Hospital laboratories and sample banks have run out of deep-cold space for boxed samples.
We need an upright ultra-low-temperature freezer that stands on the floor and takes the racks they already own.

1. Volume: 2,000 a year.
2. Store at least 350 boxes of 133 x 133 x 52 mm. Each existing rack holds 16, measures 140 mm wide, 565 mm deep and 230 mm high, weighs up to 11 kg full, and slides out at the front.
3. Hold -80 °C in a room at up to 25 °C.
4. While a user takes out one rack, at least two thirds of the store stays shielded from room air.
5. With the door shut, stand in a bay 1,200 mm wide and 1,000 mm deep. Roll, empty, through doorways 1,000 mm wide and 2,100 mm high.
6. Empty mass 400 kg at most.
7. One hand shuts and opens the door with no more than 80 N at the handle, also two minutes after it was last shut. The shut door stands a 150 N pull and can be locked.
8. The door's seal stays closed all round at -80 °C, and no ice forms where it lands.
9. Supply 230 V, 50 Hz from an earthed socket; running current 6 A at most.
10. The temperature alarm works for at least 4 hours without mains.
11. Refrigerants have a warming potential below 150, with no more than 150 g of a flammable one in any circuit.
12. Two passages from the back into the store, each for a probe lead or gas line of up to 20 mm.
13. The inside is wiped with 70% ethanol. Any air filter comes out from the front without tools.
14. Empty, with the door open, it does not tip on a 10 degree slope.

The designer's answer:

**Fitting the racks into the bay**

350 boxes need 22 racks. Walls of 130 mm, settled below, add 260 mm to the width and height of the store.

- Six racks wide and four high needs a chamber of about 905 mm. With walls, lever and hinges that is 1,219 mm, too wide for the bay.
- Four wide and six high needs 6 x 253 = 1,518 mm of chamber. With walls and a 425 mm machine base that is 2,203 mm, too tall for the doorway.
- Five by five holds 25 racks, or 400 boxes, in a chamber 765 mm wide and 1,265 mm high.

Five racks take 700 mm. The inner door's catch stands 26 mm in from the left wall and the open inner door 23 mm in from the right, which leaves 716 mm.

Four shelves of 1.2 mm stainless sheet rest on welded rails. I design them for 640 N each, above the 540 N of five full racks. The bending moment is 640 x 740 / 8 = 59 N·m. The turned-down edges and a channel rib give a section modulus of about 450 mm³, so the stress is about 130 MPa. The shelf sags 2 to 3 mm, within the 5 mm above a rack.

**Keeping the heat out**

The walls average about 5.8 m². Foam alone, 130 mm thick, leaks 5.8 x 0.022 x 105 / 0.13 = 103 W. Six vacuum panels, 30 mm thick and 4.2 m² in all, bring that to about 75 W. Foam alone would need walls of about 190 mm for the same leak, as the outer area grows with them, and the freezer would then fill the 1,200 mm bay from side to side. I allow 95 W with seals and edges, still to be tested.

The liner is 0.8 mm stainless 304L, which stands ethanol. The shell is 1 mm coated steel. A PVC frame joins them at the mouth, so no sheet metal bridges warm to cold there.

**Reaching -80 °C**

One propane stage would boil at about 0.13 bar and condense at about 14 bar, a ratio near 100 and too much for one compressor. Ethane boils at -89 °C at room pressure, but above 32 °C it cannot be liquefied, so warm room air will not condense it. I therefore use two stages: propane rejects heat to the room and cools a plate exchanger, in which ethane condenses. Both have very low warming potential.

The ethane boils in about 19 m of 9.5 mm copper tube, nearly all of it soldered to the liner's roof, sides and back. Four lengths of under 6 m make it up. A 4.5 L tank gives the ethane room when the freezer stands warm.

The condenser has three separate fin packs with 2.9 m² of fins. Its warm liquid first runs through a 6.35 mm tube behind the seal's landing face to keep ice away.

**Five inner doors**

Each rack layer has its own door, so one open door leaves four fifths covered. Skin and back pan are both aluminium 5052, so they shrink alike round the foam core. The pan's rim stops 2 mm short of the skin, so it carries no heat round the core. A ball stud snaps into a spring clip that pulls the door onto the trim.

**An outer door that seals and still opens**

A hollow silicone gasket 20 mm high closes into a 17 mm gap, a squeeze of 3 mm or 15%. I estimate 360 N for the whole seal.

A screw knob would need four turns of M12 thread for the 7.2 mm of draw-in I want. A cam lever does it in one 90 degree stroke. The cam catches a roller on the cabinet's side and drops 0.5 mm past its crest, so the gasket holds it shut. Slots in the striker plate set the squeeze. A push lock blocks the lever.

Warm air shut inside shrinks. Cooling by 3 K takes off 1 kPa, which over the 0.955 x 1.455 m inside the seal is 1.4 kN. No hand opens that, so a vent through the door lets room air in through copper wool. A 2 W heater is meant to keep it free of ice, which the reopening test has to show.

The plastic inner panel shrinks in the cold and bows the door. A steel bar, 25 x 6 x 1,370 mm, is bonded inside the hinge edge and takes the screws of both hinges.

**The base**

A 3 mm deck on two 5 mm channels carries the compressors, condenser and fan. Air enters through a front filter and leaves through slots at the back. The filter's grille comes off with two quarter-turn thumb screws. Four castors rated 200 kg each roll the empty 330 kg; if one lifts, two of the others take about half each, 165 kg. Two feet level the front; with 275 kg of full racks, the feet and the rear castors carry 150 kg each on average, the feet somewhat more.

**Processes at 2,000 a year**

- Shell, liner, base and shelves are laser-cut and bent. This asks for even thickness, bend radii of at least the sheet's thickness and relieved corners.
- Frame, door rim and gasket are extruded and mitred, so each keeps one section all round.
- Lever and latch base are die-cast aluminium A380, with draft; the lever's back is cored to 3 mm walls.
- Bezel, lever cap and vent sleeve are injection moulded, with draft.
- Spring clips, at 10,000 a year, are stamped.
- Compressors, exchanger, fan, vacuum panels, hinges, castors, locks and probes are bought.

**Order of assembly**

1. Build the deck with condenser, compressors and warm lines, then add the flanks with the controls.
2. Weld the liner and fix evaporator and cold side to it.
3. Join liner, frame and shell, then foam the cabinet.
4. Set the cabinet on the base, braze the five connecting pipes, test and charge.
5. Fit shelves, inner doors and striker.
6. Foam the door, add gasket, vent, display and latch, and hang it.
7. Close the base with its panels and grille.

**Check against the brief**

1. Volume: met; no process above is stretched by 2,000 a year.
2. Boxes: met, 400 against 350.
3. -80 °C: to be tested. Charges are trimmed on the first unit; the capillaries lie in the foam, so a new length means another trial cabinet.
4. Shielding: met, 80% stays covered, against two thirds.
5. Size: met, 1,079 mm wide over lever and hinges, 889 mm deep over keys and port bungs, 1,950 mm high. The 111 mm left in the bay's depth takes the mains connector. It goes through the 1,000 x 2,100 mm doorways sideways.
6. Mass: met, 330 kg against 400 kg.
7. Handle force: to be tested; the estimate is 50 N, also for reopening. A 150 N pull adds to the gasket's 360 N, and 510 N at 16 mm bends the striker pin's 9 mm root to 113 MPa, with yield at about 200 MPa. The striker plate's slots run along the pull, so at a friction of 0.15 each of its two screws must clamp with 1.7 kN: a torque has to be set before a pull on the door itself is met. A pull on the lever unlatches the door unless it is locked; locked, 150 N at the grip puts about 1.1 kN on the lock's bolt. Bolt, notch and lock lug have to be worked out for that, then tested.
8. Seal: to be tested. Midway between the hinges I expect only 1.4 mm of the 3 mm squeeze to remain when cold. Ice on the landing face is checked in the same run, above all near the middle of the lower edge, where the warm tube leaves a gap of 90 mm.
9. Current: met, 2.2 + 2.2 + 0.2 = 4.6 A against 6 A.
10. Alarm: to be tested; 2.8 Ah at 0.3 A gives 9 hours.
11. Refrigerants: warming potential met, about 3 for propane and 6 for ethane against 150. Planned charges are 140 g of propane and 80 g of ethane; the propane figure has to be confirmed after trimming.
12. Passages: met, 25 mm bore. The bungs are only 18 mm wide inside, so a 20 mm line goes in without them and has to be sealed round. Only 16 mm of depth is left beside a rack, so a 20 mm line takes the place of the rack in front of it; 23 racks still hold 368 boxes.
13. Filter: met, two thumb screws free it at the front. Cleaning: met for the stainless; not shown for the inner doors' paint and the ABS door panel, which ethanol can crack under strain. Test both, and change the panel's plastic if it crazes.
14. Slope: to be tested. The feet and front castor stems sit only 72 mm behind the cabinet's front for this reason. The wheels can trail back to 104 mm, so the centre of mass with the door open has to be worked out against that line first.

Trade-offs I accept:
- Brazed joints buried in foam cannot be repaired.
- The battery has no low-voltage cut-off, so its switch must be turned off for storage. A long mains failure drains it too, so adding a cut-off to the control board stays open.
- Opened square, the door's display reaches 142 mm past the cabinet's right side, and the lever 294 mm until it is swung back up.

design.py (build123d, millimetres) builds the pieces and their assembly, and ends with product, the parts list, where each made piece names the folder of its shop programs. Its other words: bodies: what moves as one, the first standing still; joins: how the copies of a body hold; joints: a tree, each at 0 in the pose drawn; after: joints that move first; stops: copies that meet at the end of a range; cables: drawn only; order: each copy with the way it comes from, and how far; show: about six seconds of the product at work; beside: lies by the product; bends: pressed aside as the other moves; carries: the load of its use; yearly: how many are made in a year; spec: the ratings, loads, sizes and flows of such a product; harnesses: wires and cables with their ends, holds and runs, cut to length. Part 1 of 3:

FILE: design.py
"""Upright -86 C freezer, 570 L: foamed cabinet, five inner doors, cam-latched outer door, two-stage cascade in the base."""
from math import cos, radians, sin

from build123d import *

UP, DOWN, LEFT, RIGHT, FRONT, BACK = (0, 0, 1), (0, 0, -1), (-1, 0, 0), (1, 0, 0), (0, -1, 0), (0, 1, 0)
ON = (Align.CENTER, Align.CENTER, Align.MIN)
CUT = Mode.SUBTRACT


def at(x, y, z, way=UP):
    """A place whose z axis points the given way."""
    return Location(Plane((x, y, z), BACK if way[0] else RIGHT, way))


def polar(radius, angle):
    return radius * cos(radians(angle)), radius * sin(radians(angle))


def mirrored(corners):
    return corners + [(-x, *rest) for x, *rest in corners[::-1]]


def sides(own, angles, size):
    return [own * Rot(0, 0, a) * Pos(0, -size / 2) for a in angles]


# Cabinet
WIDTH, DEPTH, HEIGHT, SILL, SKIN, LIP = 1025, 740, 1525, 425, 1, 20
SIDE, MID, TOP = WIDTH / 2, SILL + HEIGHT / 2, SILL + HEIGHT
FRAME_T, STEP, TRIM, LAND = 2.5, 10, 15, 35
FRAME_SECTION = [(7, 1), (14, 1), (15, 0), (88, 0), (95, STEP), (127, STEP), (127, STEP + FRAME_T), (93.7, STEP + FRAME_T), (86.7, FRAME_T), (7, FRAME_T)]
SHELL_D = DEPTH - SKIN - FRAME_T
SHELL_Y = FRAME_T + SHELL_D / 2
LEFT_AT, RIGHT_AT = at(-SIDE, SHELL_Y, MID, RIGHT), at(SIDE, SHELL_Y, MID, LEFT)
BOTTOM_AT, BACK_AT, MOUTH_AT = at(0, SHELL_Y, SILL), at(0, DEPTH, MID, FRONT), at(0, 0, MID, BACK)
BACK_SCREWS = [at(s * (SIDE - 12), DEPTH, MID + z, BACK) for s in (-1, 1) for z in (-735, -245, 245, 735)]
ROOM_W, ROOM_H, LINER_T = 765, 1265, 0.8
ROOM_BACK, COVE = 610, 25
WALL, TRIM_Y = ROOM_W / 2, STEP - LINER_T
VIP_T, VIP_W, VIP_LONG, VIP_SHORT = 30, 600, 1440, 920  # vacuum panels
PORT_BORE, PORT_D, PORT_PROUD, PORTS = 25, 28, 2, [(-320, 1705), (-320, 690)]  # access ports in the back wall
PORT_L, BUNG_L = DEPTH - ROOM_BACK + 2 * PORT_PROUD, 18
PORTS_AT = [at(x, ROOM_BACK - PORT_PROUD, z, BACK) for x, z in PORTS]
FILL_D, FILLS = 30, [at(s * 420, DEPTH, MID, BACK) for s in (-1, 1)]  # the foam is shot in here
BLEED_D, BLEEDS = 2, [at(x, DEPTH, MID + s * 732, BACK) for x in (-470, 0, 470) for s in (-1, 1)]  # the air leaves here
LINING, CONDUIT_D, CONDUIT_BORE, CONDUIT_R = 2, 20, 17, 50  # plastic door linings and the cable conduits in the foam

# Inner doors and shelves
PITCH = ROOM_H / 5
LEVELS = [MID + k * PITCH for k in range(-2, 3)]
FLAP_W, FLAP_H, FLAP_T, TAB_W, TAB_H, TAB_OUT = 759, 250, 1.2, 44, 98, 20
FLAP_PAN_W, FLAP_PAN_H, FLAP_PAN_T, FLAP_PAN_GAP, FLAP_CORE, FLAP_PAN_X = 744, 242, 0.8, 2, 19, -6
NUB_R, NUB_OUT, NUB_PITCH = 6, 1, 320
BUTT_X, BUTT_L, BUTT_T, BUTT_HOLES = 382, 50, 1.2, [(8.5, -19), (8.5, 19)]
BUTT_Y = TRIM_Y - FLAP_T - BUTT_T
BUTTS = [z + s * 87 for z in LEVELS for s in (-1, 1)]
BUTT_SCREWS = [at(BUTT_X + x, TRIM_Y - BUTT_T, z + dz, FRONT) for z in BUTTS for x, dz in BUTT_HOLES]
BUTT_RIVETS = [at(BUTT_X - x, BUTT_Y, z + dz, FRONT) for z in BUTTS for x, dz in BUTT_HOLES]
STUD_X, STUD_Y, CLIP_T, CLIP_R, CLIP_W, CLIP_FOOT, CLIP_Y = -367, TRIM_Y + FLAP_CORE + FLAP_PAN_T, 0.8, 4, 15, 45, 70  # ball stud and spring clip
JAW_X, JAW_W, JAW = 18, 16, [(-6.5, -37), (-1, -31, CLIP_R), (-14, 0, CLIP_R)]  # from the wall; tip, hump and root
SHELF_W, SHELF_D, SHELF_H, SHELF_T, SHELF_Y = 756, 560, 18, 1.2, 317
SHELVES = [z + (PITCH + SHELF_H) / 2 for z in LEVELS[:4]]
BOX, BOX_H, BAY, BAY_H = 133, 52, 138, 56  # standard cryobox and cryobox bay
PROBE_D, PROBE_NIP, PROBE_X, PROBE_Z = 6, 5.7, 330, SHELVES[2] - SHELF_H / 2  # the probe lies on the back wall behind a shelf's rim, where no rack reaches
PROBE_AT = at(PROBE_X - 40, ROOM_BACK - LINER_T - PROBE_NIP / 2, PROBE_Z, RIGHT)

# Outer door, laid out shut and swung open by OPEN
OPEN, GAP, DOOR_T = 84, 17, 100
FACE = -GAP - DOOR_T
HINGE_X, HINGE_Y, HINGE_L, HINGE_T, HINGE_HOLES = SIDE + 6, -GAP / 2, 200, 4, [(38, -75), (38, 0), (38, 75)]
HINGES = [MID - 585, MID + 585]
SWING = Pos(HINGE_X, HINGE_Y) * Rot(0, 0, OPEN) * Pos(-HINGE_X, -HINGE_Y)
POST_SCREWS, DOOR_SCREWS = ([at(SIDE + HINGE_T, HINGE_Y + s * y, z + dz, RIGHT) for z in HINGES for y, dz in HINGE_HOLES] for s in (1, -1))
PAN_AT, PANEL_AT = at(0, FACE, MID, BACK), at(0, -GAP, MID, FRONT)
UPRIGHTS, RAILS = (sides(MOUTH_AT * Pos(0, 0, -GAP), angles, size) for angles, size in (((-90, 90), WIDTH), ((0, 180), HEIGHT)))
PANEL_INSET = 46  # the panel's edge lies under the gasket
RIM_BODY = [(44.5, 0), (44.5, -LINING), (56, -LINING), (56, -4), (40.5, -4), (40.5, -10), (29.5, -10), (29.5, -2), (3, -2), (3, -TRIM), (SKIN, -TRIM), (SKIN, 0)]
RIM_SECTION = RIM_BODY + [(LAND + u, v) for u, v in mirrored([(-2, 0), (-2, -2), (-3.5, -2), (-3.5, -8)])]  # groove for the gasket's dart
DART = [(LAND + u, v) for u, v in mirrored([(-1.9, 0), (-1.9, -2), (-2.7, -2), (-1, -7)])]
DOOR_FILL, DOOR_BLEEDS = at(0, FACE + 50, SILL, DOWN), [at(x, FACE + 70, TOP) for x in (-470, 0, 470)]
GASKET_SECTION = [(18, 0), *DART, (52, 0), (54, 4), (54, 13), (53, 17), (57, 18.5), (57, 20), (13, 20), (13, 18.5), (17, 17), (16, 13), (16, 4)]
GASKET_HOLLOWS = [[(LAND + s * u, v) for u, v in ((0.7, 1.5), (16, 1.5), (17.5, 4.4), (17.5, 12.8), (16, 18.5), (0.7, 18.5))] for s in (-1, 1)]
PLUGS = [at(s * x, -GAP, 1688 + k * z, BACK) for x, z in ((200, 135), (385, 85)) for s in (-1, 1) for k in (-1, 1)]
VENT_AT, VENT_D, VENT_L = at(-125, FACE, 1442, BACK), 24, DOOR_T + 6
VENT_ROOT, VENT_THREAD, HEATER_D = 26, 10, 18
ANCHOR_W, ANCHOR_T = 25, 6  # screw plates buried in the foam

# Latch: z stands out from the door's edge, and the lever is drawn upright, as it is when latched
LATCH_Y, LATCH_Z, REACH, LEAN, STROKE = -50, 1205, 68, 18, 90
LATCH_AT = Location(Plane((-SIDE, LATCH_Y, LATCH_Z), FRONT, LEFT))
LEVER_Z, LEVER_T, CAP_D = 13.5, 28, 35
LEVER_WALL, HUB_T, HUB_BORE, AXLE_D = 3, 14, 14, 12
LEVER_AT = LATCH_AT * Pos(0, 0, LEVER_Z) * Rot(0, 0, -LEAN)
ARM = [(-100, -20, 9), (-14, -33, 120), (33, -33, 32), (35, 246, 10), (-10, 246, 10), (-4, 160, 400), (-16, 40, 20), (-100, 25, 9)]  # x, y, corner radius
FINGER_ROOM = [(27, 3), (80, 3), (80, 300), (-60, 300), (-60, 41), (27, 41)]
CAM = [(-9, 75.4), (0, 74.8), (8, 74.3), (30, 76.5), (62, 81.5)]  # degrees before the seat, flank radius: hollow, crest, draw-in
LATCH_T, AXLE_L, LOCK_D, BOLT_D = 6, 30, 12, 8
STOP_R, STOP_T, STOP_FROM, STOP_TO = 24, 6, 22, 68  # the stop is a curved wall between these angles, loaded end on
LOCK_AT = LATCH_AT * Rot(0, 0, -LEAN) * at(53, 0, 18, RIGHT)
LATCH_SCREWS = [LATCH_AT * Pos(0, s * 22, LATCH_T) for s in (-1, 1)]
STRIKER_AT, STRIKER_T, STRIKER_HOLES = LATCH_AT * Pos(-REACH, 0), 6, [(-36, -25), (-36, 25)]
STRIKER_SCREWS = [STRIKER_AT * Pos(x, y, STRIKER_T) for x, y in STRIKER_HOLES]
ROLLER_D, ROLLER_L = 13, 15.7
ROLLER_BORE, PIN_SEAT, STRIKER_SLOT = 10.1, 9, (9.6, 6.6)  # the slots set the gasket's squeeze

# Display on the door's front
BEZEL_Z, BEZEL_W, BEZEL_H, BEZEL_T, BEZEL_WALL = 1470, 340, 130, 25, 2.5
BEZEL_AT = at(0, FACE, BEZEL_Z, FRONT)
BEZEL_POSTS = [(s * 152, k * 47) for s in (-1, 1) for k in (-1, 1)]
BAFFLE_X = -98
PCB, STANDOFF = 1.6, 10
DISPLAY_AT, DISPLAY_W, DISPLAY_H = BEZEL_AT * Pos(0, 0, STANDOFF - SKIN), 120, 90
DISPLAY_HOLES = [(s * 52, k * 38) for s in (-1, 1) for k in (-1, 1)] + [(0, -38)]
LCD_Y, WINDOW, KEYS, DISPLAY_FEED = 22, (80, 32, 1, 3), [(x, -26) for x in (-36, -12, 12, 36)], 125

# Base
BASE_W, BASE_Y, BASE_D, BASE_Z, BASE_T, POST_W = 1014, 15, 720, 62, 2, 92
BASE_X, BASE_BACK, BASE_MID, BASE_H = BASE_W / 2, BASE_Y + BASE_D, BASE_Y + BASE_D / 2, SILL - BASE_Z
DECK, DECK_T, COVER_W, COVER_H, COVER_T = 90, 3, 874, 359, 1.2
FRONT_Y, INSIDE = BASE_Y - COVER_T, BASE_X - BASE_T
DECK_AT = at(0, BASE_MID, DECK, DOWN)
FLANK_AT = {s: at(s * BASE_X, BASE_MID, BASE_Z + BASE_H / 2, (-s, 0, 0)) for s in (-1, 1)}
FRONT_AT, REAR_AT = at(0, BASE_Y, BASE_Z + COVER_H / 2, FRONT), at(0, BASE_BACK + COVER_T, BASE_Z + COVER_H / 2, FRONT)
POST_HOLES = [(s * 426, z) for s in (-1, 1) for z in (112, 245, 378)]
FRONT_SCREWS = [at(x, FRONT_Y, z, FRONT) for x, z in POST_HOLES]
SKIRT_SCREWS = [at(x, FRONT_Y, 75, FRONT) for x in (-305, 0, 305)]
REAR_SCREWS = [at(x, BASE_BACK + COVER_T, z, BACK) for x, z in POST_HOLES]
FLANK_SCREWS = [at(s * BASE_X, BASE_MID + y, 74, (s, 0, 0)) for s in (-1, 1) for y in (-325, 0, 325)]
CABINET_BOLTS = [at(s * 474, BASE_MID + y, SILL - BASE_T, DOWN) for s in (-1, 1) for y in (-290, 230)]
OUTLET, OUTLET_PITCH, OUTLET_COUNT = (70, 8), (80, 20), (9, 13)  # air slots in the rear panel
GRILLE_X, GRILLE_Z, GRILLE_W, GRILLE_H, GRILLE_D = -180, 239, 402, 288, 11.2
GRILLE_AT = at(GRILLE_X, FRONT_Y - GRILLE_D, GRILLE_Z, BACK)
SLOT_L, SLOT_H, SLOT_PITCH, BAR_PITCH, BAR, TONGUES = 382, 19.5, 24, 94, 4.5, (-140, 140)
THUMB_SCREWS = [GRILLE_AT * at(s * 189, -132, 0, DOWN) for s in (-1, 1)]
FILTER_AT, FILTER = GRILLE_AT * Pos(0, 0, COVER_T), (GRILLE_W - 1, GRILLE_H - 1, GRILLE_D - COVER_T, 3)
KNOCKOUT_AT, KNOCKOUT = at(278, BASE_Y, 222, FRONT), 158
HATCH_AT, HATCH_W, HATCH_H = at(473, BASE_Y, 238, FRONT), 44, 125
HATCH_LOCK_AT = HATCH_AT * Pos(0, 45)
SWITCHES = [HATCH_AT * Pos(0, y, -25) for y in (-35, 5)]  # mains, battery
DRIP_L, DRIP_SCREWS = 998, [at(x, 30, SILL - SKIN, DOWN) for x in (-400, 0, 400)]
BEARERS, BEARER_L, BEARER_W, BEARER_T = (72, 670), 996, 92, 5  # channels under the deck that carry castors and feet
BEARER_AT, SOLE = [at(0, y, DECK - DECK_T, DOWN) for y in BEARERS], DECK - DECK_T - BEARER_T
CASTORS, TRAIL, WHEEL_D, STEM = [(s * 455, y) for s in (-1, 1) for y in BEARERS], 32, 60, 25
FEET, FOOT_H, PILOT_D = [(s * 310, BEARERS[0]) for s in (-1, 1)], 88, 14.8  # pilot hole of a DIN 929 M12 weld nut
FEED_Y = -46
DOOR_FEED, BASE_FEED = at(490, FEED_Y, SILL, DOWN), at(462, BASE_Y, 392, FRONT)

# Warm side of the cascade, in the base; every socket opens toward +x
SOCKET, LINE, SUCTION, SMALL, CAPILLARY, EVAPORATOR, SLEEVE_D = 10, 6.35, 8, 4, 2, 9.5, 34
TUBE_WALL = {LINE: 0.7, SUCTION: 0.75, SMALL: 0.7, EVAPORATOR: 0.7}
HIGH_AT, LOW_AT, SEPARATOR_AT, TANK_AT = (Pos(x, y, DECK) for x, y in ((-230, 400), (130, 400), (290, 270), (-420, 400)))
STAGES, MOUNTS = (HIGH_AT, LOW_AT), [(s * 75, k * 105) for s in (-1, 1) for k in (-1, 1)]
DISCHARGE, INTAKE, PROCESS, TEE_L, TEE_BRANCH = (85, -40, 100), (85, 40, 180), (85, 0, 145), 50, 27  # stubs of a compressor
CUT_OUTS, CUT_OUT_L = [unit * Pos(DISCHARGE) * Pos(TEE_BRANCH, 0, 8) for unit in STAGES], 85
SEPARATOR_HOLES, TANK_HOLES = [(0, -50), (0, 50)], [(0, -208), (0, 208)]
COMPRESSOR_BOLTS = [unit * Pos(x, y, 22) for unit in STAGES for x, y in MOUNTS]
UNIT_BOLTS = [unit * Pos(x, y, 3) for unit, holes in ((SEPARATOR_AT, SEPARATOR_HOLES), (TANK_AT, TANK_HOLES)) for x, y in holes]
SHROUD_W, SHROUD_H, SHROUD_Y, FAN_Z = 330, 280, 150, 232
SHROUD_AT, FAN_AT = at(GRILLE_X, SHROUD_Y, DECK + SHROUD_H / 2, FRONT), at(GRILLE_X, SHROUD_Y, FAN_Z, BACK)
SHROUD_SCREWS = [at(GRILLE_X + s * 145, SHROUD_Y + 12, DECK + COVER_T) for s in (-1, 1)]
FAN_SCREWS = [FAN_AT * Pos(s * 102, k * 102, 5) for s in (-1, 1) for k in (-1, 1)]
AIR_PROBE_AT = at(-60, 137, DECK + SHROUD_H)
FINS, FIN_T, FIN_PITCH, FIN_W, FIN_H, ROW_Y, ROW_PITCH = 64, 0.3, 5, 29, 270, 84, 32
ROWS, FIN_HOLES = [ROW_Y + k * ROW_PITCH for k in (1, 0, -1)], [(3.5 - k) * ROW_PITCH for k in range(8)]  # a fin pack to each row, so that the hot row doesn't warm the liquid
TUBES = [(y, FAN_Z + (-1) ** row * z) for row, y in enumerate(ROWS) for z in FIN_HOLES]  # y, z, in the order of flow

# Cold side, foamed into the cabinet's back wall, and the warm loop behind the gasket's land; six tails pass the floor
TAIL_Y, LOOP_Y, TAIL_Z, TAIL_TOP, TAIL_L, POT_D, POT_L, DRIER_D, DRIER_L = 680, TUBES[-1][0], 385, 480, 45, 40, 150, 19, 115
LOOP_IN, LOOP_OUT, FEED_X, HIGH_X, GAS_X, LOW_X, RISER_X = 40, 130, -290, -180, 20, 180, 290
TAILS = [(x, LOOP_Y) for x in (LOOP_IN, LOOP_OUT)] + [(x, TAIL_Y) for x in (FEED_X, GAS_X, HIGH_X, LOW_X)]
FOOT_Z, TAIL_IN = TAIL_TOP - SOCKET, TAIL_L - SOCKET
POT_TOP, PROBE_DROP = FOOT_Z + POT_L, (PROBE_X, TAIL_Y)
EXCHANGER, EXCHANGER_X, EXCHANGER_Z, LIQUID_Z, VAPOUR_Z, RISER_Z = (76, 46, 190, 8), -60, 680, 700, 850, 830
COIL_R, COIL_TURNS, COIL_PITCH = 40, 12, 2.5
LIQUID_Y = TAIL_Y - COIL_TURNS * COIL_PITCH
EXCHANGER_AT, WELL_AT, WELL_DEPTH = Pos(EXCHANGER_X, (LIQUID_Y + TAIL_Y) / 2, EXCHANGER_Z), at(EXCHANGER_X, TAIL_Y, SILL, DOWN), 285
HIGH_IN, HIGH_OUT, LOW_OUT, LOW_IN = ((EXCHANGER_X + s * 50, y, z) for s in (-1, 1) for y, z in ((LIQUID_Y, LIQUID_Z), (TAIL_Y, VAPOUR_Z)))
PASSES, PASS_FRONT, ON_LINER = [1750 - 137 * k for k in range(9)], 130, LINER_T + EVAPORATOR / 2
PASS_X, PASS_Y, ROOF = WALL + ON_LINER, ROOM_BACK + ON_LINER, MID + ROOM_H / 2 + ON_LINER
SECTIONS = ["Roof evaporator", "Upper evaporator", "Middle evaporator", "Lower evaporator"]  # four lengths of under 6 m
SPLICES = [(0, PASS_FRONT, ROOF), (0, PASS_Y, PASSES[2]), (0, PASS_Y, PASSES[5])]
OVERHEAD = [(x, y, ROOF) for x, y in ((RISER_X, TAIL_Y), (RISER_X, 510), (-RISER_X, 510), (-RISER_X, 320), (RISER_X, 320), (RISER_X, PASS_FRONT))]
SERPENTINE = [(s * (-1) ** k * PASS_X, y, z) for k, z in enumerate(PASSES) for s, y in ((-1, PASS_FRONT), (-1, PASS_Y), (1, PASS_Y), (1, PASS_FRONT))]
LAND_Y, LOOP_TOP = FRAME_T + LINE / 2, 503
LOOP_HALVES = [[(x, LOOP_Y, FOOT_Z), (x, LOOP_Y, LOOP_TOP), (x, LAND_Y, LOOP_TOP), (x, LAND_Y, SILL + LAND), (side, LAND_Y, SILL + LAND), (side, LAND_Y, TOP - LAND)]
               for x, side in ((LOOP_IN, LAND - SIDE), (LOOP_OUT, SIDE - LAND))]
PIPES = {  # diameter, bend radius, corners
    "Roof evaporator": (EVAPORATOR, 30, [(RISER_X, TAIL_Y, RISER_Z), *OVERHEAD, SPLICES[0]]),
    "Upper evaporator": (EVAPORATOR, 30, [SPLICES[0], *[(-PASS_X - 75, PASS_FRONT, z) for z in (ROOF, PASSES[0])], *SERPENTINE[:10], SPLICES[1]]),
    "Middle evaporator": (EVAPORATOR, 30, [SPLICES[1], *SERPENTINE[10:22], SPLICES[2]]),
    "Lower evaporator": (EVAPORATOR, 30, [SPLICES[2], *SERPENTINE[22:34], (LOW_X + PASS_Y - TAIL_Y, PASS_Y, PASSES[-1]), (LOW_X, TAIL_Y, PASSES[-1]), (LOW_X, TAIL_Y, POT_TOP - SOCKET)]),
    "Frame loop": (LINE, 16, LOOP_HALVES[0] + LOOP_HALVES[1][::-1]),
    "Gas riser": (LINE, 16, [LOW_IN, (GAS_X, TAIL_Y, VAPOUR_Z), (GAS_X, TAIL_Y, FOOT_Z)]),
    "Vapour line": (SUCTION, 20, [HIGH_OUT, (HIGH_X, TAIL_Y, VAPOUR_Z), (HIGH_X, TAIL_Y, POT_TOP - SOCKET)]),
    "Tail": (SUCTION, 20, [(0, 0, TAIL_TOP), (0, 0, TAIL_Z), (TAIL_L, 0, TAIL_Z)]),
    "Hairpin": (SUCTION, 16, [(0, 0, 0), (-366, 0, 0), (-366, 0, ROW_PITCH), (0, 0, ROW_PITCH)]),
    "Return bend": (LINE, 16, [(0, 0, 0), (32, 0, 0), (32, 0, ROW_PITCH), (0, 0, ROW_PITCH)]),
    "High discharge": (LINE, 16, [(-105, 360, 190), (32, 360, 190), (32, 360, TUBES[0][1]), (32, *TUBES[0]), (-SOCKET, *TUBES[0])]),
    "Liquid line": (LINE, 16, [(-SOCKET, *TUBES[-1]), (105, *TUBES[-1]), (105, LOOP_Y, TAIL_Z), (LOOP_IN + TAIL_IN, LOOP_Y, TAIL_Z)]),
    "Feed line": (LINE, 16, [(x, y, TAIL_Z) for x, y in ((LOOP_OUT + TAIL_IN + DRIER_L - SOCKET, LOOP_Y), (300, LOOP_Y), (300, 520), (-225, 520), (-225, TAIL_Y), (FEED_X + TAIL_IN, TAIL_Y))]),
    "Low discharge": (LINE, 16, [(255, 360, 190), (380, 360, 190), (380, 270, 190), (335, 270, 190)]),
    "Interstage line": (LINE, 16, [(335, 270, 230), (380, 270, 230), (380, TAIL_Y, 230), (90, TAIL_Y, 230), (90, TAIL_Y, TAIL_Z), (GAS_X + TAIL_IN, TAIL_Y, TAIL_Z)]),
    "Suction line": (SUCTION, 20, [(215, 440, 270), (260, 440, 270), (260, TAIL_Y, 270), (260, TAIL_Y, TAIL_Z), (LOW_X + TAIL_L, TAIL_Y, TAIL_Z)]),
    "Oil return": (SMALL, 16, [(215, 400, 150), (370, 400, 150), (370, 270, 150), (335, 270, 150)]),
    "Tank line": (SMALL, 16, [(215, 440, 165), (260, 440, 165), (260, 532, 165), (-345, 532, 165)]),
}
CAPILLARY_R = 16
CAPILLARIES = {  # bore, corners before and after the coil; they pass 2 g/s of R290 (470 W) and 0.7 g/s of R170 (250 W)
    "High capillary": (1.1, [(FEED_X, TAIL_Y, TAIL_TOP), (FEED_X, TAIL_Y, LIQUID_Z), (-238, TAIL_Y, LIQUID_Z)], [(-238, LIQUID_Y, LIQUID_Z), HIGH_IN]),
    "Low capillary": (0.8, [(RISER_X, TAIL_Y, RISER_Z - SOCKET), (RISER_X, TAIL_Y, LIQUID_Z), (238, TAIL_Y, LIQUID_Z)], [(238, LIQUID_Y, LIQUID_Z), (LOW_OUT[0] + DRIER_L - SOCKET, LIQUID_Y, LIQUID_Z)]),
}
REDUCERS = [at(FEED_X, TAIL_Y, FOOT_Z), at(RISER_X, TAIL_Y, RISER_Z, DOWN)]
CONDUITS = {
    "Probe conduit": [(PROBE_X, ROOM_BACK, PROBE_Z), (*PROBE_DROP, PROBE_Z), (*PROBE_DROP, SILL + SKIN)],
    "Door conduit": [*[DOOR_FEED.position + (0, 0, z) for z in (SKIN, 50)], (DISPLAY_FEED, FEED_Y, 1300), (DISPLAY_FEED, FEED_Y, BEZEL_Z), (DISPLAY_FEED, FACE + SKIN, BEZEL_Z)],
}

# Controls in the base
CONTROL_AT, CONTROL_W, CONTROL_H = at(BASE_X - STANDOFF, 260, 270, LEFT), 160, 130
CONTROL_HOLES = [(x, y) for x in (-75, 0, 75) for y in (-60, 60)]
INLET_AT = at(468, BASE_BACK, 180, BACK)
EARTHS, LUG_T = [at(BASE_X, y, z, LEFT) for y, z in ((620, 215), (240, 118), (285, 118), (330, 118))], 0.8  # a stud each for inlet, high stage, fan and low stage
BATTERY_AT, BATTERY = Pos(230, 100, DECK), (97, 66, 33)
STRAP_SCREWS = [BATTERY_AT * Pos(0, s * 46, COVER_T) for s in (-1, 1)]
FUSE_AT = Pos(315, 150, DECK)
DECK_SCREWS = SKIRT_SCREWS + SHROUD_SCREWS + STRAP_SCREWS + [FUSE_AT * Pos(-23, 0, COVER_T)]
DECK_TIES = {"p1": Pos(410, 190, DECK), "p2": Pos(270, 190, DECK), "p3": Pos(110, 190, DECK), "p4": Pos(-10, 238, DECK), "b1": Pos(380, 120, DECK)}
WALL_TIES = {name: at(INSIDE, y, z, LEFT) for name, y, z in (("m1", 550, 150), ("m2", 370, 150), ("m3", 150, 150), ("d1", 110, 392), ("b3", 150, 345), ("s1", 410, 375))}
WALL_TIES["b2"] = at(INSIDE, 120, 290, LEFT) * Rot(0, 0, 90)
ROOF_TIES = {name: at(x, y, SILL, DOWN) * Rot(0, 0, a) for name, x, y, a in (("s2", 400, 560, 45), ("u1", 380, 290, 0), ("u2", 190, 290, 0), ("u3", 0, 290, 0), ("u4", -60, 540, 90))}
TIES = DECK_TIES | WALL_TIES | ROOF_TIES


# ---------------------------------------------------------------- features
def rod(d, z0, z1, mode=Mode.ADD, places=((0, 0),)):
    """Cylinders along z."""
    with Locations(*[(x, y, z0) for x, y in places]):
        Cylinder(d / 2, z1 - z0, align=ON, mode=mode)


def block(x0, x1, y0, y1, z0, z1, mode=Mode.ADD):
    with Locations((x0, y0, z0)):
        Box(x1 - x0, y1 - y0, z1 - z0, align=Align.MIN, mode=mode)


def boss(d, z0, z1, draft, mode=Mode.ADD, places=((0, 0),)):
    """Cones that are d across at z0 and narrow toward z1."""
    with Locations(*[at(x, y, z0, UP if z1 > z0 else DOWN) for x, y in places]):
        Cone(d / 2, d / 2 - abs(z1 - z0) * sin(radians(draft)), abs(z1 - z0), align=ON, mode=mode)


def hexagon(flats, z0, z1, mode=Mode.ADD):
    extrude(Pos(0, 0, z0) * outline([polar(flats / 2 / cos(radians(30)), 60 * k) for k in range(6)]), z1 - z0, mode=mode)


def drill(own, places, d, reach=8):
    """Holes under fasteners that are placed in the product, in a piece that stands at own."""
    with Locations(*[own.inverse() * place for place in places]):
        Cylinder(d / 2, 2 * reach, mode=CUT)


def outline(corners):
    """A face from (x, y) or (x, y, corner radius)."""
    turning = sum(a[0] * b[1] - a[1] * b[0] for a, b in zip(corners, corners[1:] + corners[:1]))
    with BuildSketch() as s:
        Polygon(*[c[:2] for c in (corners if turning > 0 else corners[::-1])], align=None)
        for x, y, radius in (c for c in corners if len(c) == 3):
            fillet(s.vertices().sort_by_distance((x, y, 0))[0], radius)
    return s.face()


def turned(profile):
    """A round piece from its (radius, z) corners."""
    with BuildPart() as p:
        revolve(Plane.XZ * outline(profile), Axis.Z)
    return p.part


def ring(d, bore, length):
    with BuildPart() as p:
        rod(d, 0, length)
        rod(bore, 0, length, CUT)
    return p.part


def slab(width, height, t, radius=0):
    with BuildPart() as p:
        Box(width, height, t, align=ON)
        if radius:
            fillet(p.edges().filter_by(Axis.Z), radius)
    return p.part


def strip(corners, t, length):
    """Bent sheet, long in z, through (x, y) or (x, y, inside radius); its thickness lies to the left."""
    path, inside = [Vector(c[:2]) for c in corners], [(*c, t)[2] for c in corners]
    lefts = [Vector(UP).cross((b - a).normalized()) for a, b in zip(path, path[1:])]
    near, far = [], []
    for point, radius, a, b in zip(path, inside, lefts[:1] + lefts, lefts + lefts[-1:]):
        radii = [(), ()] if a == b else [(radius + t,), (radius,)][:: 1 if a.cross(b).Z > 0 else -1]
        other = point + (a + b) * t / (1 + a.dot(b))
        near.append((point.X, point.Y, *radii[0]))
        far.append((other.X, other.Y, *radii[1]))
    with BuildPart() as p:
        extrude(outline(near + far[::-1]), length / 2, both=True)
    return p.part


def tray(width, height, t, walls):
    """Sheet on z = 0 with walls of these heights at +x, +y, -x and -y (0: none; negative: bent down), at a radius of t."""
    half = [width / 2, height / 2] * 2
    flat = [h - 2 * t * bool(wall) for h, wall in zip(half, walls)]
    wide = [h - (t + 0.1) * bool(wall) for h, wall in zip(half, walls)]
    with BuildPart() as p:
        block(-flat[2], flat[0], -flat[3], flat[1], 0, t)
        for k, wall in enumerate(walls):
            if wall:
                before, after = k - 1, (k + 1) % 4
                edge = half[k] - t * (wall < 0)
                bend = strip([(flat[k] - t, 0), (edge, 0), (edge, wall)], t, flat[before] + flat[after])
                with Locations(Rot(0, 0, 90 * k)):
                    add(at(0, (flat[after] - flat[before]) / 2, 0, FRONT) * bend)
                    if wall > 0:
                        block(edge - t, edge, -wide[before], wide[after], 2 * t, wall)
    return p.part


def mitred(section, length, hollows=()):
    """A profile along x, mitred for a frame whose outer edge is y = 0."""
    with BuildPart() as p:
        extrude(Plane.YZ * outline(section), length / 2, both=True)
        for hollow in hollows:
            extrude(Plane.YZ * outline(hollow), length / 2, both=True, mode=CUT)
        extrude(outline([(-length / 2, 0), (length / 2, 0), (0, length / 2)]), 30, both=True, mode=Mode.INTERSECT)
    return p.part


def crowned(face, height, draft, edge):
    with BuildPart() as p:
        extrude(face, height, taper=draft)
        fillet(p.edges().group_by(Axis.Z)[-1], edge)
    return p.part


def swept(corners, d, radius, bore=0):
    """A bent tube that starts at the origin; without a bore, the square channel that it lies in."""
    corners = [Vector(c) - Vector(corners[0]) for c in corners]
    with BuildPart() as p:
        with BuildLine() as path:
            end = corners[0]
            for a, b, c in zip(corners, corners[1:], corners[2:]):
                into, out = (b - a).normalized(), (c - b).normalized()
                back = radius * (out - into).length / (out + into).length
                if (b - into * back - end).length > 0.01:
                    Line(end, b - into * back)
                end = b + out * back
                TangentArc(b - into * back, end, tangent=into)
            Line(end, corners[-1])
        with BuildSketch(Plane(corners[0], z_dir=corners[1])):
            if bore:
                Circle(d / 2)
                Circle(bore / 2, mode=CUT)
            else:
                Rectangle(d, d)
        sweep(path=path.wire())
    return p.part


# ---------------------------------------------------------------- cabinet
def make_shell_left():
    with BuildPart() as p:
        add(tray(SHELL_D, HEIGHT, SKIN, [LIP] * 4))
        drill(LEFT_AT, STRIKER_SCREWS, 6.6)
        drill(LEFT_AT, BACK_SCREWS, 3.2)
    return p.part


def make_shell_right():
    with BuildPart() as p:
        add(tray(SHELL_D, HEIGHT, SKIN, [LIP] * 4))
        drill(RIGHT_AT, POST_SCREWS, 6.6)
        drill(RIGHT_AT, BACK_SCREWS, 3.2)
    return p.part


def make_shell_top():
    return tray(WIDTH - 2 * LIP, SHELL_D, SKIN, (0, LIP, 0, LIP))


def make_shell_bottom():
    with BuildPart() as p:
        add(make_shell_top())
        drill(BOTTOM_AT, CABINET_BOLTS + [WELL_AT], 8.7)
        drill(BOTTOM_AT, DRIP_SCREWS, 3.2)
        drill(BOTTOM_AT, [at(x, y, SILL) for x, y in TAILS + [PROBE_DROP]], 12)
    return p.part


def make_shell_back():
    with BuildPart() as p:
        Box(WIDTH - 5, HEIGHT - 5, SKIN, align=ON)
        drill(BACK_AT, BACK_SCREWS, 5)
        drill(BACK_AT, [at(x, DEPTH, z, BACK) for x, z in PORTS], PORT_D + 0.2)
        drill(BACK_AT, FILLS, FILL_D)
        drill(BACK_AT, BLEEDS, BLEED_D)
    return p.part


def make_liner():
    """Sides and back of the chamber; its flanges are the bright trim."""
    path = [(-WALL - TRIM, TRIM_Y), (-WALL, TRIM_Y), (-WALL, ROOM_BACK, COVE)]
    with BuildPart() as p:
        add(strip(mirrored(path), LINER_T, ROOM_H + 2 * TRIM))
        with Locations((0, TRIM_Y, ROOM_H / 2 + TRIM), (0, TRIM_Y, -ROOM_H / 2 - TRIM)):
            Box(ROOM_W + 4 * LINER_T + 0.4, 2 * ROOM_BACK, 2 * (TRIM - LINER_T), mode=CUT)
        drill(Pos(0, 0, MID), BUTT_SCREWS, 2.2)
        drill(Pos(0, 0, MID), [at(PROBE_X, ROOM_BACK, PROBE_Z, BACK)], CONDUIT_D + 0.2)
        drill(Pos(0, 0, MID), PORTS_AT, PORT_D + 0.2)
    return p.part


def make_liner_end():
    with BuildPart() as p:
        add(tray(ROOM_W, ROOM_BACK - TRIM_Y, LINER_T, (0, 0, 0, TRIM)))
        fillet(p.edges().filter_by(Axis.Z).group_by(Axis.Y)[-1], COVE)
    return p.part


def make_frame_left():
    return mitred(FRAME_SECTION, HEIGHT)


FRAME_RIGHT_AT = MOUTH_AT * Rot(0, 0, 90) * Pos(0, -SIDE)


def make_frame_right():
    with BuildPart() as p:
        add(make_frame_left())
        drill(FRAME_RIGHT_AT, BUTT_SCREWS, 2.2)
    return p.part


def make_frame_rail():
    return mitred(FRAME_SECTION, WIDTH)


def make_hinge_anchor():
    with BuildPart() as p:
        Box(ANCHOR_W, HINGE_L, ANCHOR_T, align=ON)
        rod(6, 0, ANCHOR_T, CUT, [(0, z) for _, z in HINGE_HOLES])
    return p.part


def make_striker_anchor():
    with BuildPart() as p:
        Box(ANCHOR_W, HINGE_L, ANCHOR_T, align=ON)
        rod(6, 0, ANCHOR_T, CUT, [(0, z) for _, z in STRIKER_HOLES])
    return p.part


def make_port_sleeve():
    return ring(PORT_D, PORT_BORE, PORT_L)


def make_port_plug():
    """Insulation between the two bungs of a port"""
    return stepped(0, 0, (PORT_BORE + 1, PORT_L - 2 * BUNG_L))


def make_bung():
    return turned([(0, 3), (16.5, 3), (17, 0), (PORT_BORE / 2 + 0.2, 0), (PORT_BORE / 2 - 0.3, -BUNG_L), (9.5, -BUNG_L), (9, 0), (0, 0)])


def make_probe_guard():
    """A channel that covers the chamber probe and nips it"""
    return strip([(PROBE_NIP / 2, 22), (PROBE_NIP / 2, -PROBE_D / 2), (-PROBE_NIP / 2, -PROBE_D / 2), (-PROBE_NIP / 2, 7)], LINER_T, 70)


def make_probe_well():
    """Keeps the way from the floor to the exchanger's pocket free of foam"""
    return ring(10, 7, EXCHANGER_Z - SILL - SKIN - 4)


def make_conduit(name):
    return swept(CONDUITS[name], CONDUIT_D, CONDUIT_R, CONDUIT_BORE)


POST_ANCHORS = [at(SIDE - SKIN, HINGE_Y + HINGE_HOLES[0][0], z, LEFT) for z in HINGES]
STRIKER_ANCHOR_AT = STRIKER_AT * Pos(STRIKER_HOLES[0][0], 0, -SKIN - ANCHOR_T)
LONG_VIPS = [at(s * (SIDE - SKIN), 400, MID, (-s, 0, 0)) for s in (-1, 1)] + [at(0, DEPTH - SKIN, MID, FRONT)]
SHORT_VIPS = [at(0, 380, TOP - SKIN, DOWN), at(0, 366, SILL + SKIN)]


def chamber():
    """The room that liner and frame keep free of foam."""
    with BuildPart() as p:
        add(MOUTH_AT * slab(ROOM_W + 2 * LINER_T, ROOM_H + 2 * LINER_T, ROOM_BACK + LINER_T))
        fillet(p.edges().filter_by(Axis.Z).group_by(Axis.Y)[-1], COVE + LINER_T)
        add(MOUTH_AT * slab(WIDTH - 173, HEIGHT - 173, STEP + FRAME_T))
    return p.part


def channel(d, radius, corners):
    """The room of a buried tube and its tape."""
    return Pos(corners[0]) * swept(corners, d + 3, radius)


def make_cabinet_foam():
    """Polyurethane, foamed between shell and liner round all that is buried there"""
    evaporator = *PIPES[SECTIONS[0]][:2], [c for name in SECTIONS for c in PIPES[name][2] if c not in SPLICES]
    with BuildPart() as p:
        block(SKIN - SIDE, SIDE - SKIN, SKIN + FRAME_T, DEPTH - 2 * SKIN, SILL + SKIN, TOP - SKIN)
        fillet(p.edges(), 3)
        block(LIP - SIDE, SIDE - LIP, FRAME_T, DEPTH - SKIN, SILL + LIP, TOP - LIP)
        add(chamber(), mode=CUT)
        rod(SUCTION + 6, SILL, TAIL_TOP, CUT, TAILS)
        rod(18, SILL, SILL + 4, CUT, TAILS)
        rod(POT_D, FOOT_Z, POT_TOP, CUT, TAILS[-2:])
        add(EXCHANGER_AT * slab(*EXCHANGER), mode=CUT)
        drill(Pos(), [at(EXCHANGER_X, y, z, RIGHT) for _, y, z in (LOW_IN, LOW_OUT)], 15, 61)
        add(at(*LOW_OUT, RIGHT) * stepped(0, 0, (DRIER_D, DRIER_L)), mode=CUT)
        drill(Pos(), REDUCERS, 10, 20)
        drill(Pos(), [WELL_AT], 11, EXCHANGER_Z - SILL)
        drill(Pos(), PORTS_AT, PORT_D, PORT_L)
        drill(Pos(), FILLS, FILL_D + 2, 6)
        drill(Pos(), POST_SCREWS + STRIKER_SCREWS + DRIP_SCREWS + BACK_SCREWS, 8, 17)
        drill(Pos(), CABINET_BOLTS, 12, 14)
        add([place * slab(ANCHOR_W, HINGE_L, ANCHOR_T) for place in POST_ANCHORS + [STRIKER_ANCHOR_AT]], mode=CUT)
        add([place * slab(VIP_W, VIP_LONG, VIP_T) for place in LONG_VIPS] + [place * slab(VIP_SHORT, VIP_W, VIP_T) for place in SHORT_VIPS], mode=CUT)
        for _, before, after in CAPILLARIES.values():
            add([channel(CAPILLARY, CAPILLARY_R, before), channel(CAPILLARY, CAPILLARY_R, after)], mode=CUT)
            add(coil(before, after), mode=CUT)
        add([channel(*tube) for tube in (evaporator, PIPES["Frame loop"], PIPES["Gas riser"], PIPES["Vapour line"], (CONDUIT_D, CONDUIT_R, CONDUITS["Probe conduit"]))], mode=CUT)
    return p.part


def make_shelf():
    return tray(SHELF_W, SHELF_D, SHELF_T, [SHELF_H] * 4)


def make_shelf_rib():
    return tray(SHELF_W - 4 * SHELF_T, 60, SHELF_T, (0, SHELF_H - SHELF_T, 0, SHELF_H - SHELF_T))


def make_shelf_rail():
    return strip([(16, 0), (0, 0), (0, -24)], SHELF_T, 440)


# ---------------------------------------------------------------- inner doors
def make_inner_door():
    """The pull tab is folded from the door's own sheet, and its root stops on the trim."""
    edge = -WALL - TRIM - 0.5
    with BuildPart() as p:
        add(strip([(0, 0), (edge, 0, 10), (edge, -TAB_OUT), (edge + TAB_W, -TAB_OUT)], FLAP_T, TAB_H))  # rolled root
        fillet(p.edges().filter_by(Axis.Y).filter_by_position(Axis.X, edge + TAB_W - 1, edge + TAB_W + 1), 7)
        with BuildSketch(Plane.XZ):
            RectangleRounded(FLAP_W, FLAP_H, 3)
            with GridLocations(NUB_PITCH, FLAP_H + 2 * (NUB_OUT - NUB_R), 3, 2):  # nubs that keep the doors apart
                Circle(NUB_R)
        extrude(amount=FLAP_T)
        drill(Pos(0, TRIM_Y, LEVELS[0]), BUTT_RIVETS[:4], 3.1)
    return p.part


def make_inner_door_pan():
    """Of the door's own alloy, so that the cold door stays flat; its rim ends short of the skin, and carries no heat round the core"""
    with BuildPart() as p:
        add(tray(FLAP_PAN_W, FLAP_PAN_H, FLAP_PAN_T, [FLAP_PAN_T + FLAP_CORE - FLAP_PAN_GAP] * 4))
        rod(4.2, 0, FLAP_PAN_T, CUT, [(STUD_X - FLAP_PAN_X, 0)])
    return p.part


def make_inner_door_core():
    return slab(FLAP_PAN_W - 24, FLAP_PAN_H - 10, FLAP_CORE)


def make_spring_clip():
    """Jaws above and below the ball draw the door onto the trim; the ball slides along them as the door shrinks"""
    with BuildPart() as p:
        add(strip([(0, CLIP_FOOT), (0, 0, 1.5 * CLIP_R), (JAW_X, 0)], CLIP_T, CLIP_W))
        add(Pos(JAW_X, 0) * Rot(0, 90, 0) * strip(mirrored(JAW), CLIP_T, JAW_W))
    return p.part


# ---------------------------------------------------------------- outer door
def make_door_pan():
    with BuildPart() as p:
        add(tray(WIDTH, HEIGHT, SKIN, [DOOR_T] * 4))
        drill(PAN_AT, DOOR_SCREWS + LATCH_SCREWS, 6.6)
        drill(PAN_AT, [LATCH_AT], AXLE_D + 1)
        drill(PAN_AT, [DOOR_FEED, BEZEL_AT * Pos(DISPLAY_FEED, 0)], 12)
        drill(PAN_AT, [VENT_AT], VENT_ROOT + 0.4)
        drill(PAN_AT, [BEZEL_AT * Pos(hole) for hole in DISPLAY_HOLES], 4.2)
        drill(PAN_AT, [BEZEL_AT * Pos(post) for post in BEZEL_POSTS], 3.2)
        drill(PAN_AT, [DOOR_FILL], FILL_D)
        drill(PAN_AT, DOOR_BLEEDS, BLEED_D)
    return p.part


def make_door_panel():
    """Plastic, so that no metal crosses under the gasket."""
    with BuildPart() as p:
        add(slab(WIDTH - 2 * PANEL_INSET, HEIGHT - 2 * PANEL_INSET, LINING, 3))
        drill(PANEL_AT, PLUGS, 5)
        drill(PANEL_AT, [VENT_AT * Pos(0, 0, DOOR_T)], VENT_D + 0.5)
    return p.part


def make_rim_upright():
    return mitred(RIM_SECTION, HEIGHT)


def make_rim_rail():
    return mitred(RIM_SECTION, WIDTH)


HINGE_BAR, HINGE_BAR_AT = (ANCHOR_W, HINGES[1] - HINGES[0] + HINGE_L, ANCHOR_T), at(SIDE - SKIN, HINGE_Y - HINGE_HOLES[0][0], MID, LEFT)
LATCH_ANCHOR, LATCH_ANCHOR_AT = (30, 200, 10), LATCH_AT * at(0, 0, -SKIN, DOWN)
DOOR_VIP_AT = at(0, FACE + SKIN, 950, BACK)


def make_hinge_bar():
    """Takes the screws of both hinges, and keeps the cold door from bowing off its gasket between them."""
    with BuildPart() as p:
        Box(*HINGE_BAR, align=ON)
        drill(HINGE_BAR_AT, DOOR_SCREWS, 6, 20)
    return p.part


def make_door_foam():
    with BuildPart() as p:
        block(SKIN - SIDE, SIDE - SKIN, FACE + SKIN, -GAP - LINING, SILL + SKIN, TOP - SKIN)
        fillet(p.edges().group_by(Axis.Y)[0], 3)
        drill(Pos(), [DOOR_FILL], FILL_D + 2, 6)
        drill(Pos(), [VENT_AT], VENT_ROOT, VENT_L)
        drill(Pos(), DOOR_SCREWS + LATCH_SCREWS + [LATCH_AT], 11, 18)
        drill(Pos(), PLUGS + [BEZEL_AT * Pos(post) for post in BEZEL_POSTS], 8, 11)
        add(channel(CONDUIT_D, CONDUIT_R, CONDUITS["Door conduit"]), mode=CUT)
        add(HINGE_BAR_AT * slab(*HINGE_BAR), mode=CUT)
        add([LATCH_ANCHOR_AT * slab(*LATCH_ANCHOR), DOOR_VIP_AT * slab(VIP_SHORT, VIP_W, VIP_T)], mode=CUT)
        for places, length in ((UPRIGHTS, HEIGHT), (RAILS, WIDTH)):
            add([place * mitred(RIM_BODY, length) for place in places], mode=CUT)
    return p.part


def make_gasket_upright():
    return mitred(GASKET_SECTION, HEIGHT, GASKET_HOLLOWS)


def make_gasket_rail():
    return mitred(GASKET_SECTION, WIDTH, GASKET_HOLLOWS)


def make_vent_sleeve():
    return turned([(9.9, -3), (16, -3), (16, 0), (VENT_ROOT / 2, 0), (VENT_D / 2, VENT_L - VENT_THREAD), (VENT_D / 2, VENT_L), (8.9, VENT_L)])


def make_vent_tube():  # it ends 4 short of the cold face
    return ring(16, 14, VENT_L + 4)


def make_bezel():
    roof = BEZEL_T - BEZEL_WALL
    with BuildPart() as p:
        for inset, mode in ((0, Mode.ADD), (BEZEL_WALL, CUT)):
            add(bezel_body(inset), mode=mode)
        boss(14.5, roof, 0, 1.5, places=BEZEL_POSTS)
        baffle = outline([(BAFFLE_X + x, y) for x, y in mirrored([(1, s * (BEZEL_H / 2 - 2)) for s in (-1, 1)])])
        extrude(Pos(0, 0, roof) * -baffle, roof, taper=1)  # parts the vent's damp air from the display board
        add([bezel_openings(), bezel_notches()], mode=CUT)
    return p.part


def bezel_notches():
    """A way for the heater's leads through the baffle, and a drain under the vent."""
    with BuildPart() as p:
        boss(7, 0, 11, 3, places=[(BAFFLE_X, -25)])
        boss(14, 0, 3, 3, places=[(VENT_AT.position.X, BEZEL_WALL / 2 - BEZEL_H / 2)])
    return p.part


def bezel_body(inset):
    with BuildPart() as p:
        with BuildSketch():
            RectangleRounded(BEZEL_W - 2 * inset, BEZEL_H - 2 * inset, 16 - inset)
        extrude(amount=BEZEL_T - inset, taper=3)
        fillet(p.edges().group_by(Axis.Z)[-1], 5 - inset)
    return p.part


def bezel_openings():
    """Screw wells, key holes, the window and the vent's air slots."""
    with BuildPart() as p:
        boss(10.5, BEZEL_T, BEZEL_WALL, 1.5, places=BEZEL_POSTS)
        rod(4.8, 0, BEZEL_WALL, places=BEZEL_POSTS)
        with BuildSketch(Plane.XY.offset(BEZEL_T)):
            with Locations(KEYS):
                Circle(5.4)
            with Locations((0, LCD_Y)):
                RectangleRounded(68, 20, 2)
            with Locations((VENT_AT.position.X + 10, -20)), GridLocations(0, 7, 1, 5):
                SlotOverall(30, 3)
        extrude(amount=-BEZEL_WALL)
    return p.part


def make_window():
    return slab(*WINDOW)

def board(width, height, holes):
    with BuildPart() as p:
        Box(width, height, PCB, align=ON)
        rod(3.2, 0, PCB, CUT, holes)
    return p.part


def make_display_board():
    with BuildPart() as p:
        add(board(DISPLAY_W, DISPLAY_H, DISPLAY_HOLES))
        rod(2.5, 0, PCB, CUT, [(s * 37.5, LCD_Y + k * 15.5) for s in (-1, 1) for k in (-1, 1)])
    return p.part


def make_control_board():
    return board(CONTROL_W, CONTROL_H, CONTROL_HOLES)


# ---------------------------------------------------------------- latch
def lever_body(inset):
    """Arm, cam housing and the skirt that covers the cam's mouth."""
    arm = Face(outline(ARM).outer_wire().offset_2d(-inset)) if inset else outline(ARM)
    housing = outline([(x, s * (35 - inset) + 2.5, 32 - inset) for x, s in ((inset - 150, -1), (22 - inset, -1), (22 - inset, 1), (inset - 150, 1))])
    with BuildPart() as p:
        add(Pos(-72, 30) * turned([(0, 0), (90 - inset, 0), (89.5 - inset, 5.5 - inset), (50 - inset, 19 - inset), (0, 19 - inset)]))
        split(bisect_by=Plane((0, -10 - inset, 0), z_dir=(0, -1, -0.1)))
        add(crowned(housing, LEVER_T - inset, 18, 7 - inset))
        add(crowned(arm, LEVER_T - inset, 3, 6 - inset))
    return p.part


def cam_track(wall=0.0):
    """The path of the striker's roller through the lever."""
    flank = [polar(radius + wall, 180 + angle - wall * (angle < 0)) for angle, radius in CAM]
    inner = [polar(REACH - ROLLER_D / 2 - 1.5 - wall, 180 + angle) for angle in (CAM[-1][0], 20, CAM[0][0] - wall)]
    with BuildSketch() as s:
        with BuildLine():
            ThreePointArc(flank[:3])
            ThreePointArc(flank[2:])
            Line(flank[-1], inner[0])
            ThreePointArc(inner)
            Line(inner[-1], flank[0])
        make_face()
    return s.face() if s.face().normal_at().Z > 0 else -s.face()


def lever_openings():
    """What is open toward the door: finger room, the cam's track and mouth, a notch in the nose and one for the lock."""
    with BuildPart() as p:
        extrude(outline(FINGER_ROOM), 14, taper=2)
        extrude(cam_track(), 18, taper=1.5)
        extrude(Rot(0, 0, LEAN) * outline([(-72, -33), (-72, -60), (-56, -60), (-56, -33)]), 16, taper=2)
        boss(18, 0, 7, 20, places=[(-150, 19)])
        extrude(Rot(0, 0, -LEAN) * outline([(24, -4.7), (38, -4.7), (38, 4.7), (24, 4.7)]), 9.5, taper=2)
    return p.part


def lever_recess():
    with BuildPart() as p:
        boss(CAP_D, LEVER_T, LEVER_T - 2, 3)
        boss(CAP_D - 3, LEVER_T - 2, HUB_T, 2)
    return p.part


def lever_hollow():
    """The cored back, round the cam's walls, the hub and the two stop ribs."""
    roof = Pos(0, 0, LEVER_T)
    with BuildPart() as p:
        add(lever_body(LEVER_WALL))
        extrude(roof * -cam_track(4.5), LEVER_T + 1, taper=1.5, mode=CUT)
        boss(CAP_D + 3.5, LEVER_T, HUB_T - LEVER_WALL, 3, CUT)
        boss(22, HUB_T, 0, 2, CUT)
        for angle, side, reach in ((STOP_FROM, -1, 36), (STOP_TO + STROKE, 1, 45)):
            rib = outline([(x, side * y) for x, y in ((5, -0.93), (reach, -0.93), (reach, 5.3), (5, 5.3))])
            extrude(roof * Rot(0, 0, angle) * -rib, LEVER_T + 1, taper=1.5, mode=CUT)
        extrude(cam_track(), LEVER_T, taper=1.5)
        add(lever_body(LEVER_WALL), mode=Mode.INTERSECT)
    return p.part


def lever_casting():
    with BuildPart() as p:
        add(lever_body(0))
        for room in (lever_hollow(), lever_openings(), lever_recess()):
            add(room, mode=CUT)
        boss(HUB_BORE - 1, 0, HUB_T, 2.5, CUT)
    return p.part


def make_lever():
    with BuildPart() as p:
        add(lever_casting())
        rod(HUB_BORE, 0, HUB_T, CUT)
    return p.part


def make_lever_cap():
    seat = (CAP_D - 3) / 2
    with BuildPart() as p:
        add(turned([(0, 2), (CAP_D / 2 - 0.5, 2), (CAP_D / 2 - 0.4, 0), (seat + 0.03, 0), (seat - 0.18, -6), (seat - 1.7, -6), (seat - 1.8, 0, 0.6), (0, 0)]))
        rod(3, 0, 2, CUT, [(-CAP_D / 2 - 0.2, 0)])
    return p.part


def latch_casting():
    """Carries the axle, the stop and the lock, behind the lever"""
    with BuildPart() as p:
        with BuildSketch():
            Circle(31)
            add(Rot(0, 0, -LEAN) * outline([(0, -13), (55, -13, 3), (55, 13, 3), (0, 13)]))
        extrude(amount=LATCH_T, taper=2)
        boss(22, LATCH_T, LEVER_Z - 2.5, 2)
        with BuildSketch(Plane.XY.offset(LATCH_T)):
            Circle(STOP_R + STOP_T / 2)
            Circle(STOP_R - STOP_T / 2, mode=CUT)
            add(outline([(0, 0), polar(2 * STOP_R, STOP_FROM), polar(2 * STOP_R, STOP_TO)]), mode=Mode.INTERSECT)
        extrude(amount=LEVER_Z + 8 - LATCH_T, taper=1.5)
        extrude(Pos(0, 0, LATCH_T) * Rot(0, 0, -LEAN) * outline([(45.5, -11, 1.5), (53.2, -11, 1.5), (53.2, 11, 1.5), (45.5, 11, 1.5)]), 20.5, taper=1)
        fillet([e for w in p.faces().filter_by(Plane.XY).group_by(Axis.Z)[1][0].inner_wires() for e in w.edges()], 0.8)
        boss(AXLE_D - 0.8, LEVER_Z, 0, 2, CUT)
    return p.part


def make_latch_base():
    with BuildPart() as p:
        add(latch_casting())
        rod(AXLE_D + 0.1, 0, LEVER_Z, CUT)
        drill(LATCH_AT, LATCH_SCREWS, 6.6)
        drill(LATCH_AT, [LOCK_AT], LOCK_D, 9)
    return p.part


def make_latch_anchor():
    with BuildPart() as p:
        Box(*LATCH_ANCHOR, align=ON)
        drill(LATCH_ANCHOR_AT, [LATCH_AT], 10, 20)
        drill(LATCH_ANCHOR_AT, LATCH_SCREWS, 6, 20)
    return p.part


def make_striker_plate():
    with BuildPart() as p:
        extrude(outline([(12, -21, 3), (12, 21, 3), (-24, 36, 6), (-47, 36, 5), (-47, -36, 5), (-24, -36, 6)]), STRIKER_T)
        with BuildSketch(), Locations(STRIKER_HOLES):
            SlotOverall(*STRIKER_SLOT)
        extrude(amount=STRIKER_T, mode=CUT)
        rod(PIN_SEAT, 0, STRIKER_T, CUT)
    return p.part


PIN_PROFILE = [(0, 0.2), (3.7, 0.2), (PIN_SEAT / 2 + 0.02, 1), (PIN_SEAT / 2 + 0.02, STRIKER_T), (5, STRIKER_T), (5, 22), (6, 22), (6, 23.5), (1.5, 29), (0, 29)]


def make_striker_pin():
    return turned(PIN_PROFILE)


def make_roller():
    return ring(ROLLER_D, ROLLER_BORE, ROLLER_L)


# ---------------------------------------------------------------- base
def make_deck():
    with BuildPart() as p:
        add(tray(2 * INSIDE, BASE_D, DECK_T, [DECK - BASE_Z] * 4))
        with GridLocations(BASE_W, BASE_D, 2, 2):
            Box(2 * POST_W + 2, 20, 80, mode=CUT)
        drill(DECK_AT, [at(x, y, DECK) for x, y in CASTORS + FEET], 13.5)
        drill(DECK_AT, COMPRESSOR_BOLTS + UNIT_BOLTS, 6, 30)
        drill(DECK_AT, FLANK_SCREWS, 6)
        drill(DECK_AT, DECK_SCREWS, 5)
    return p.part
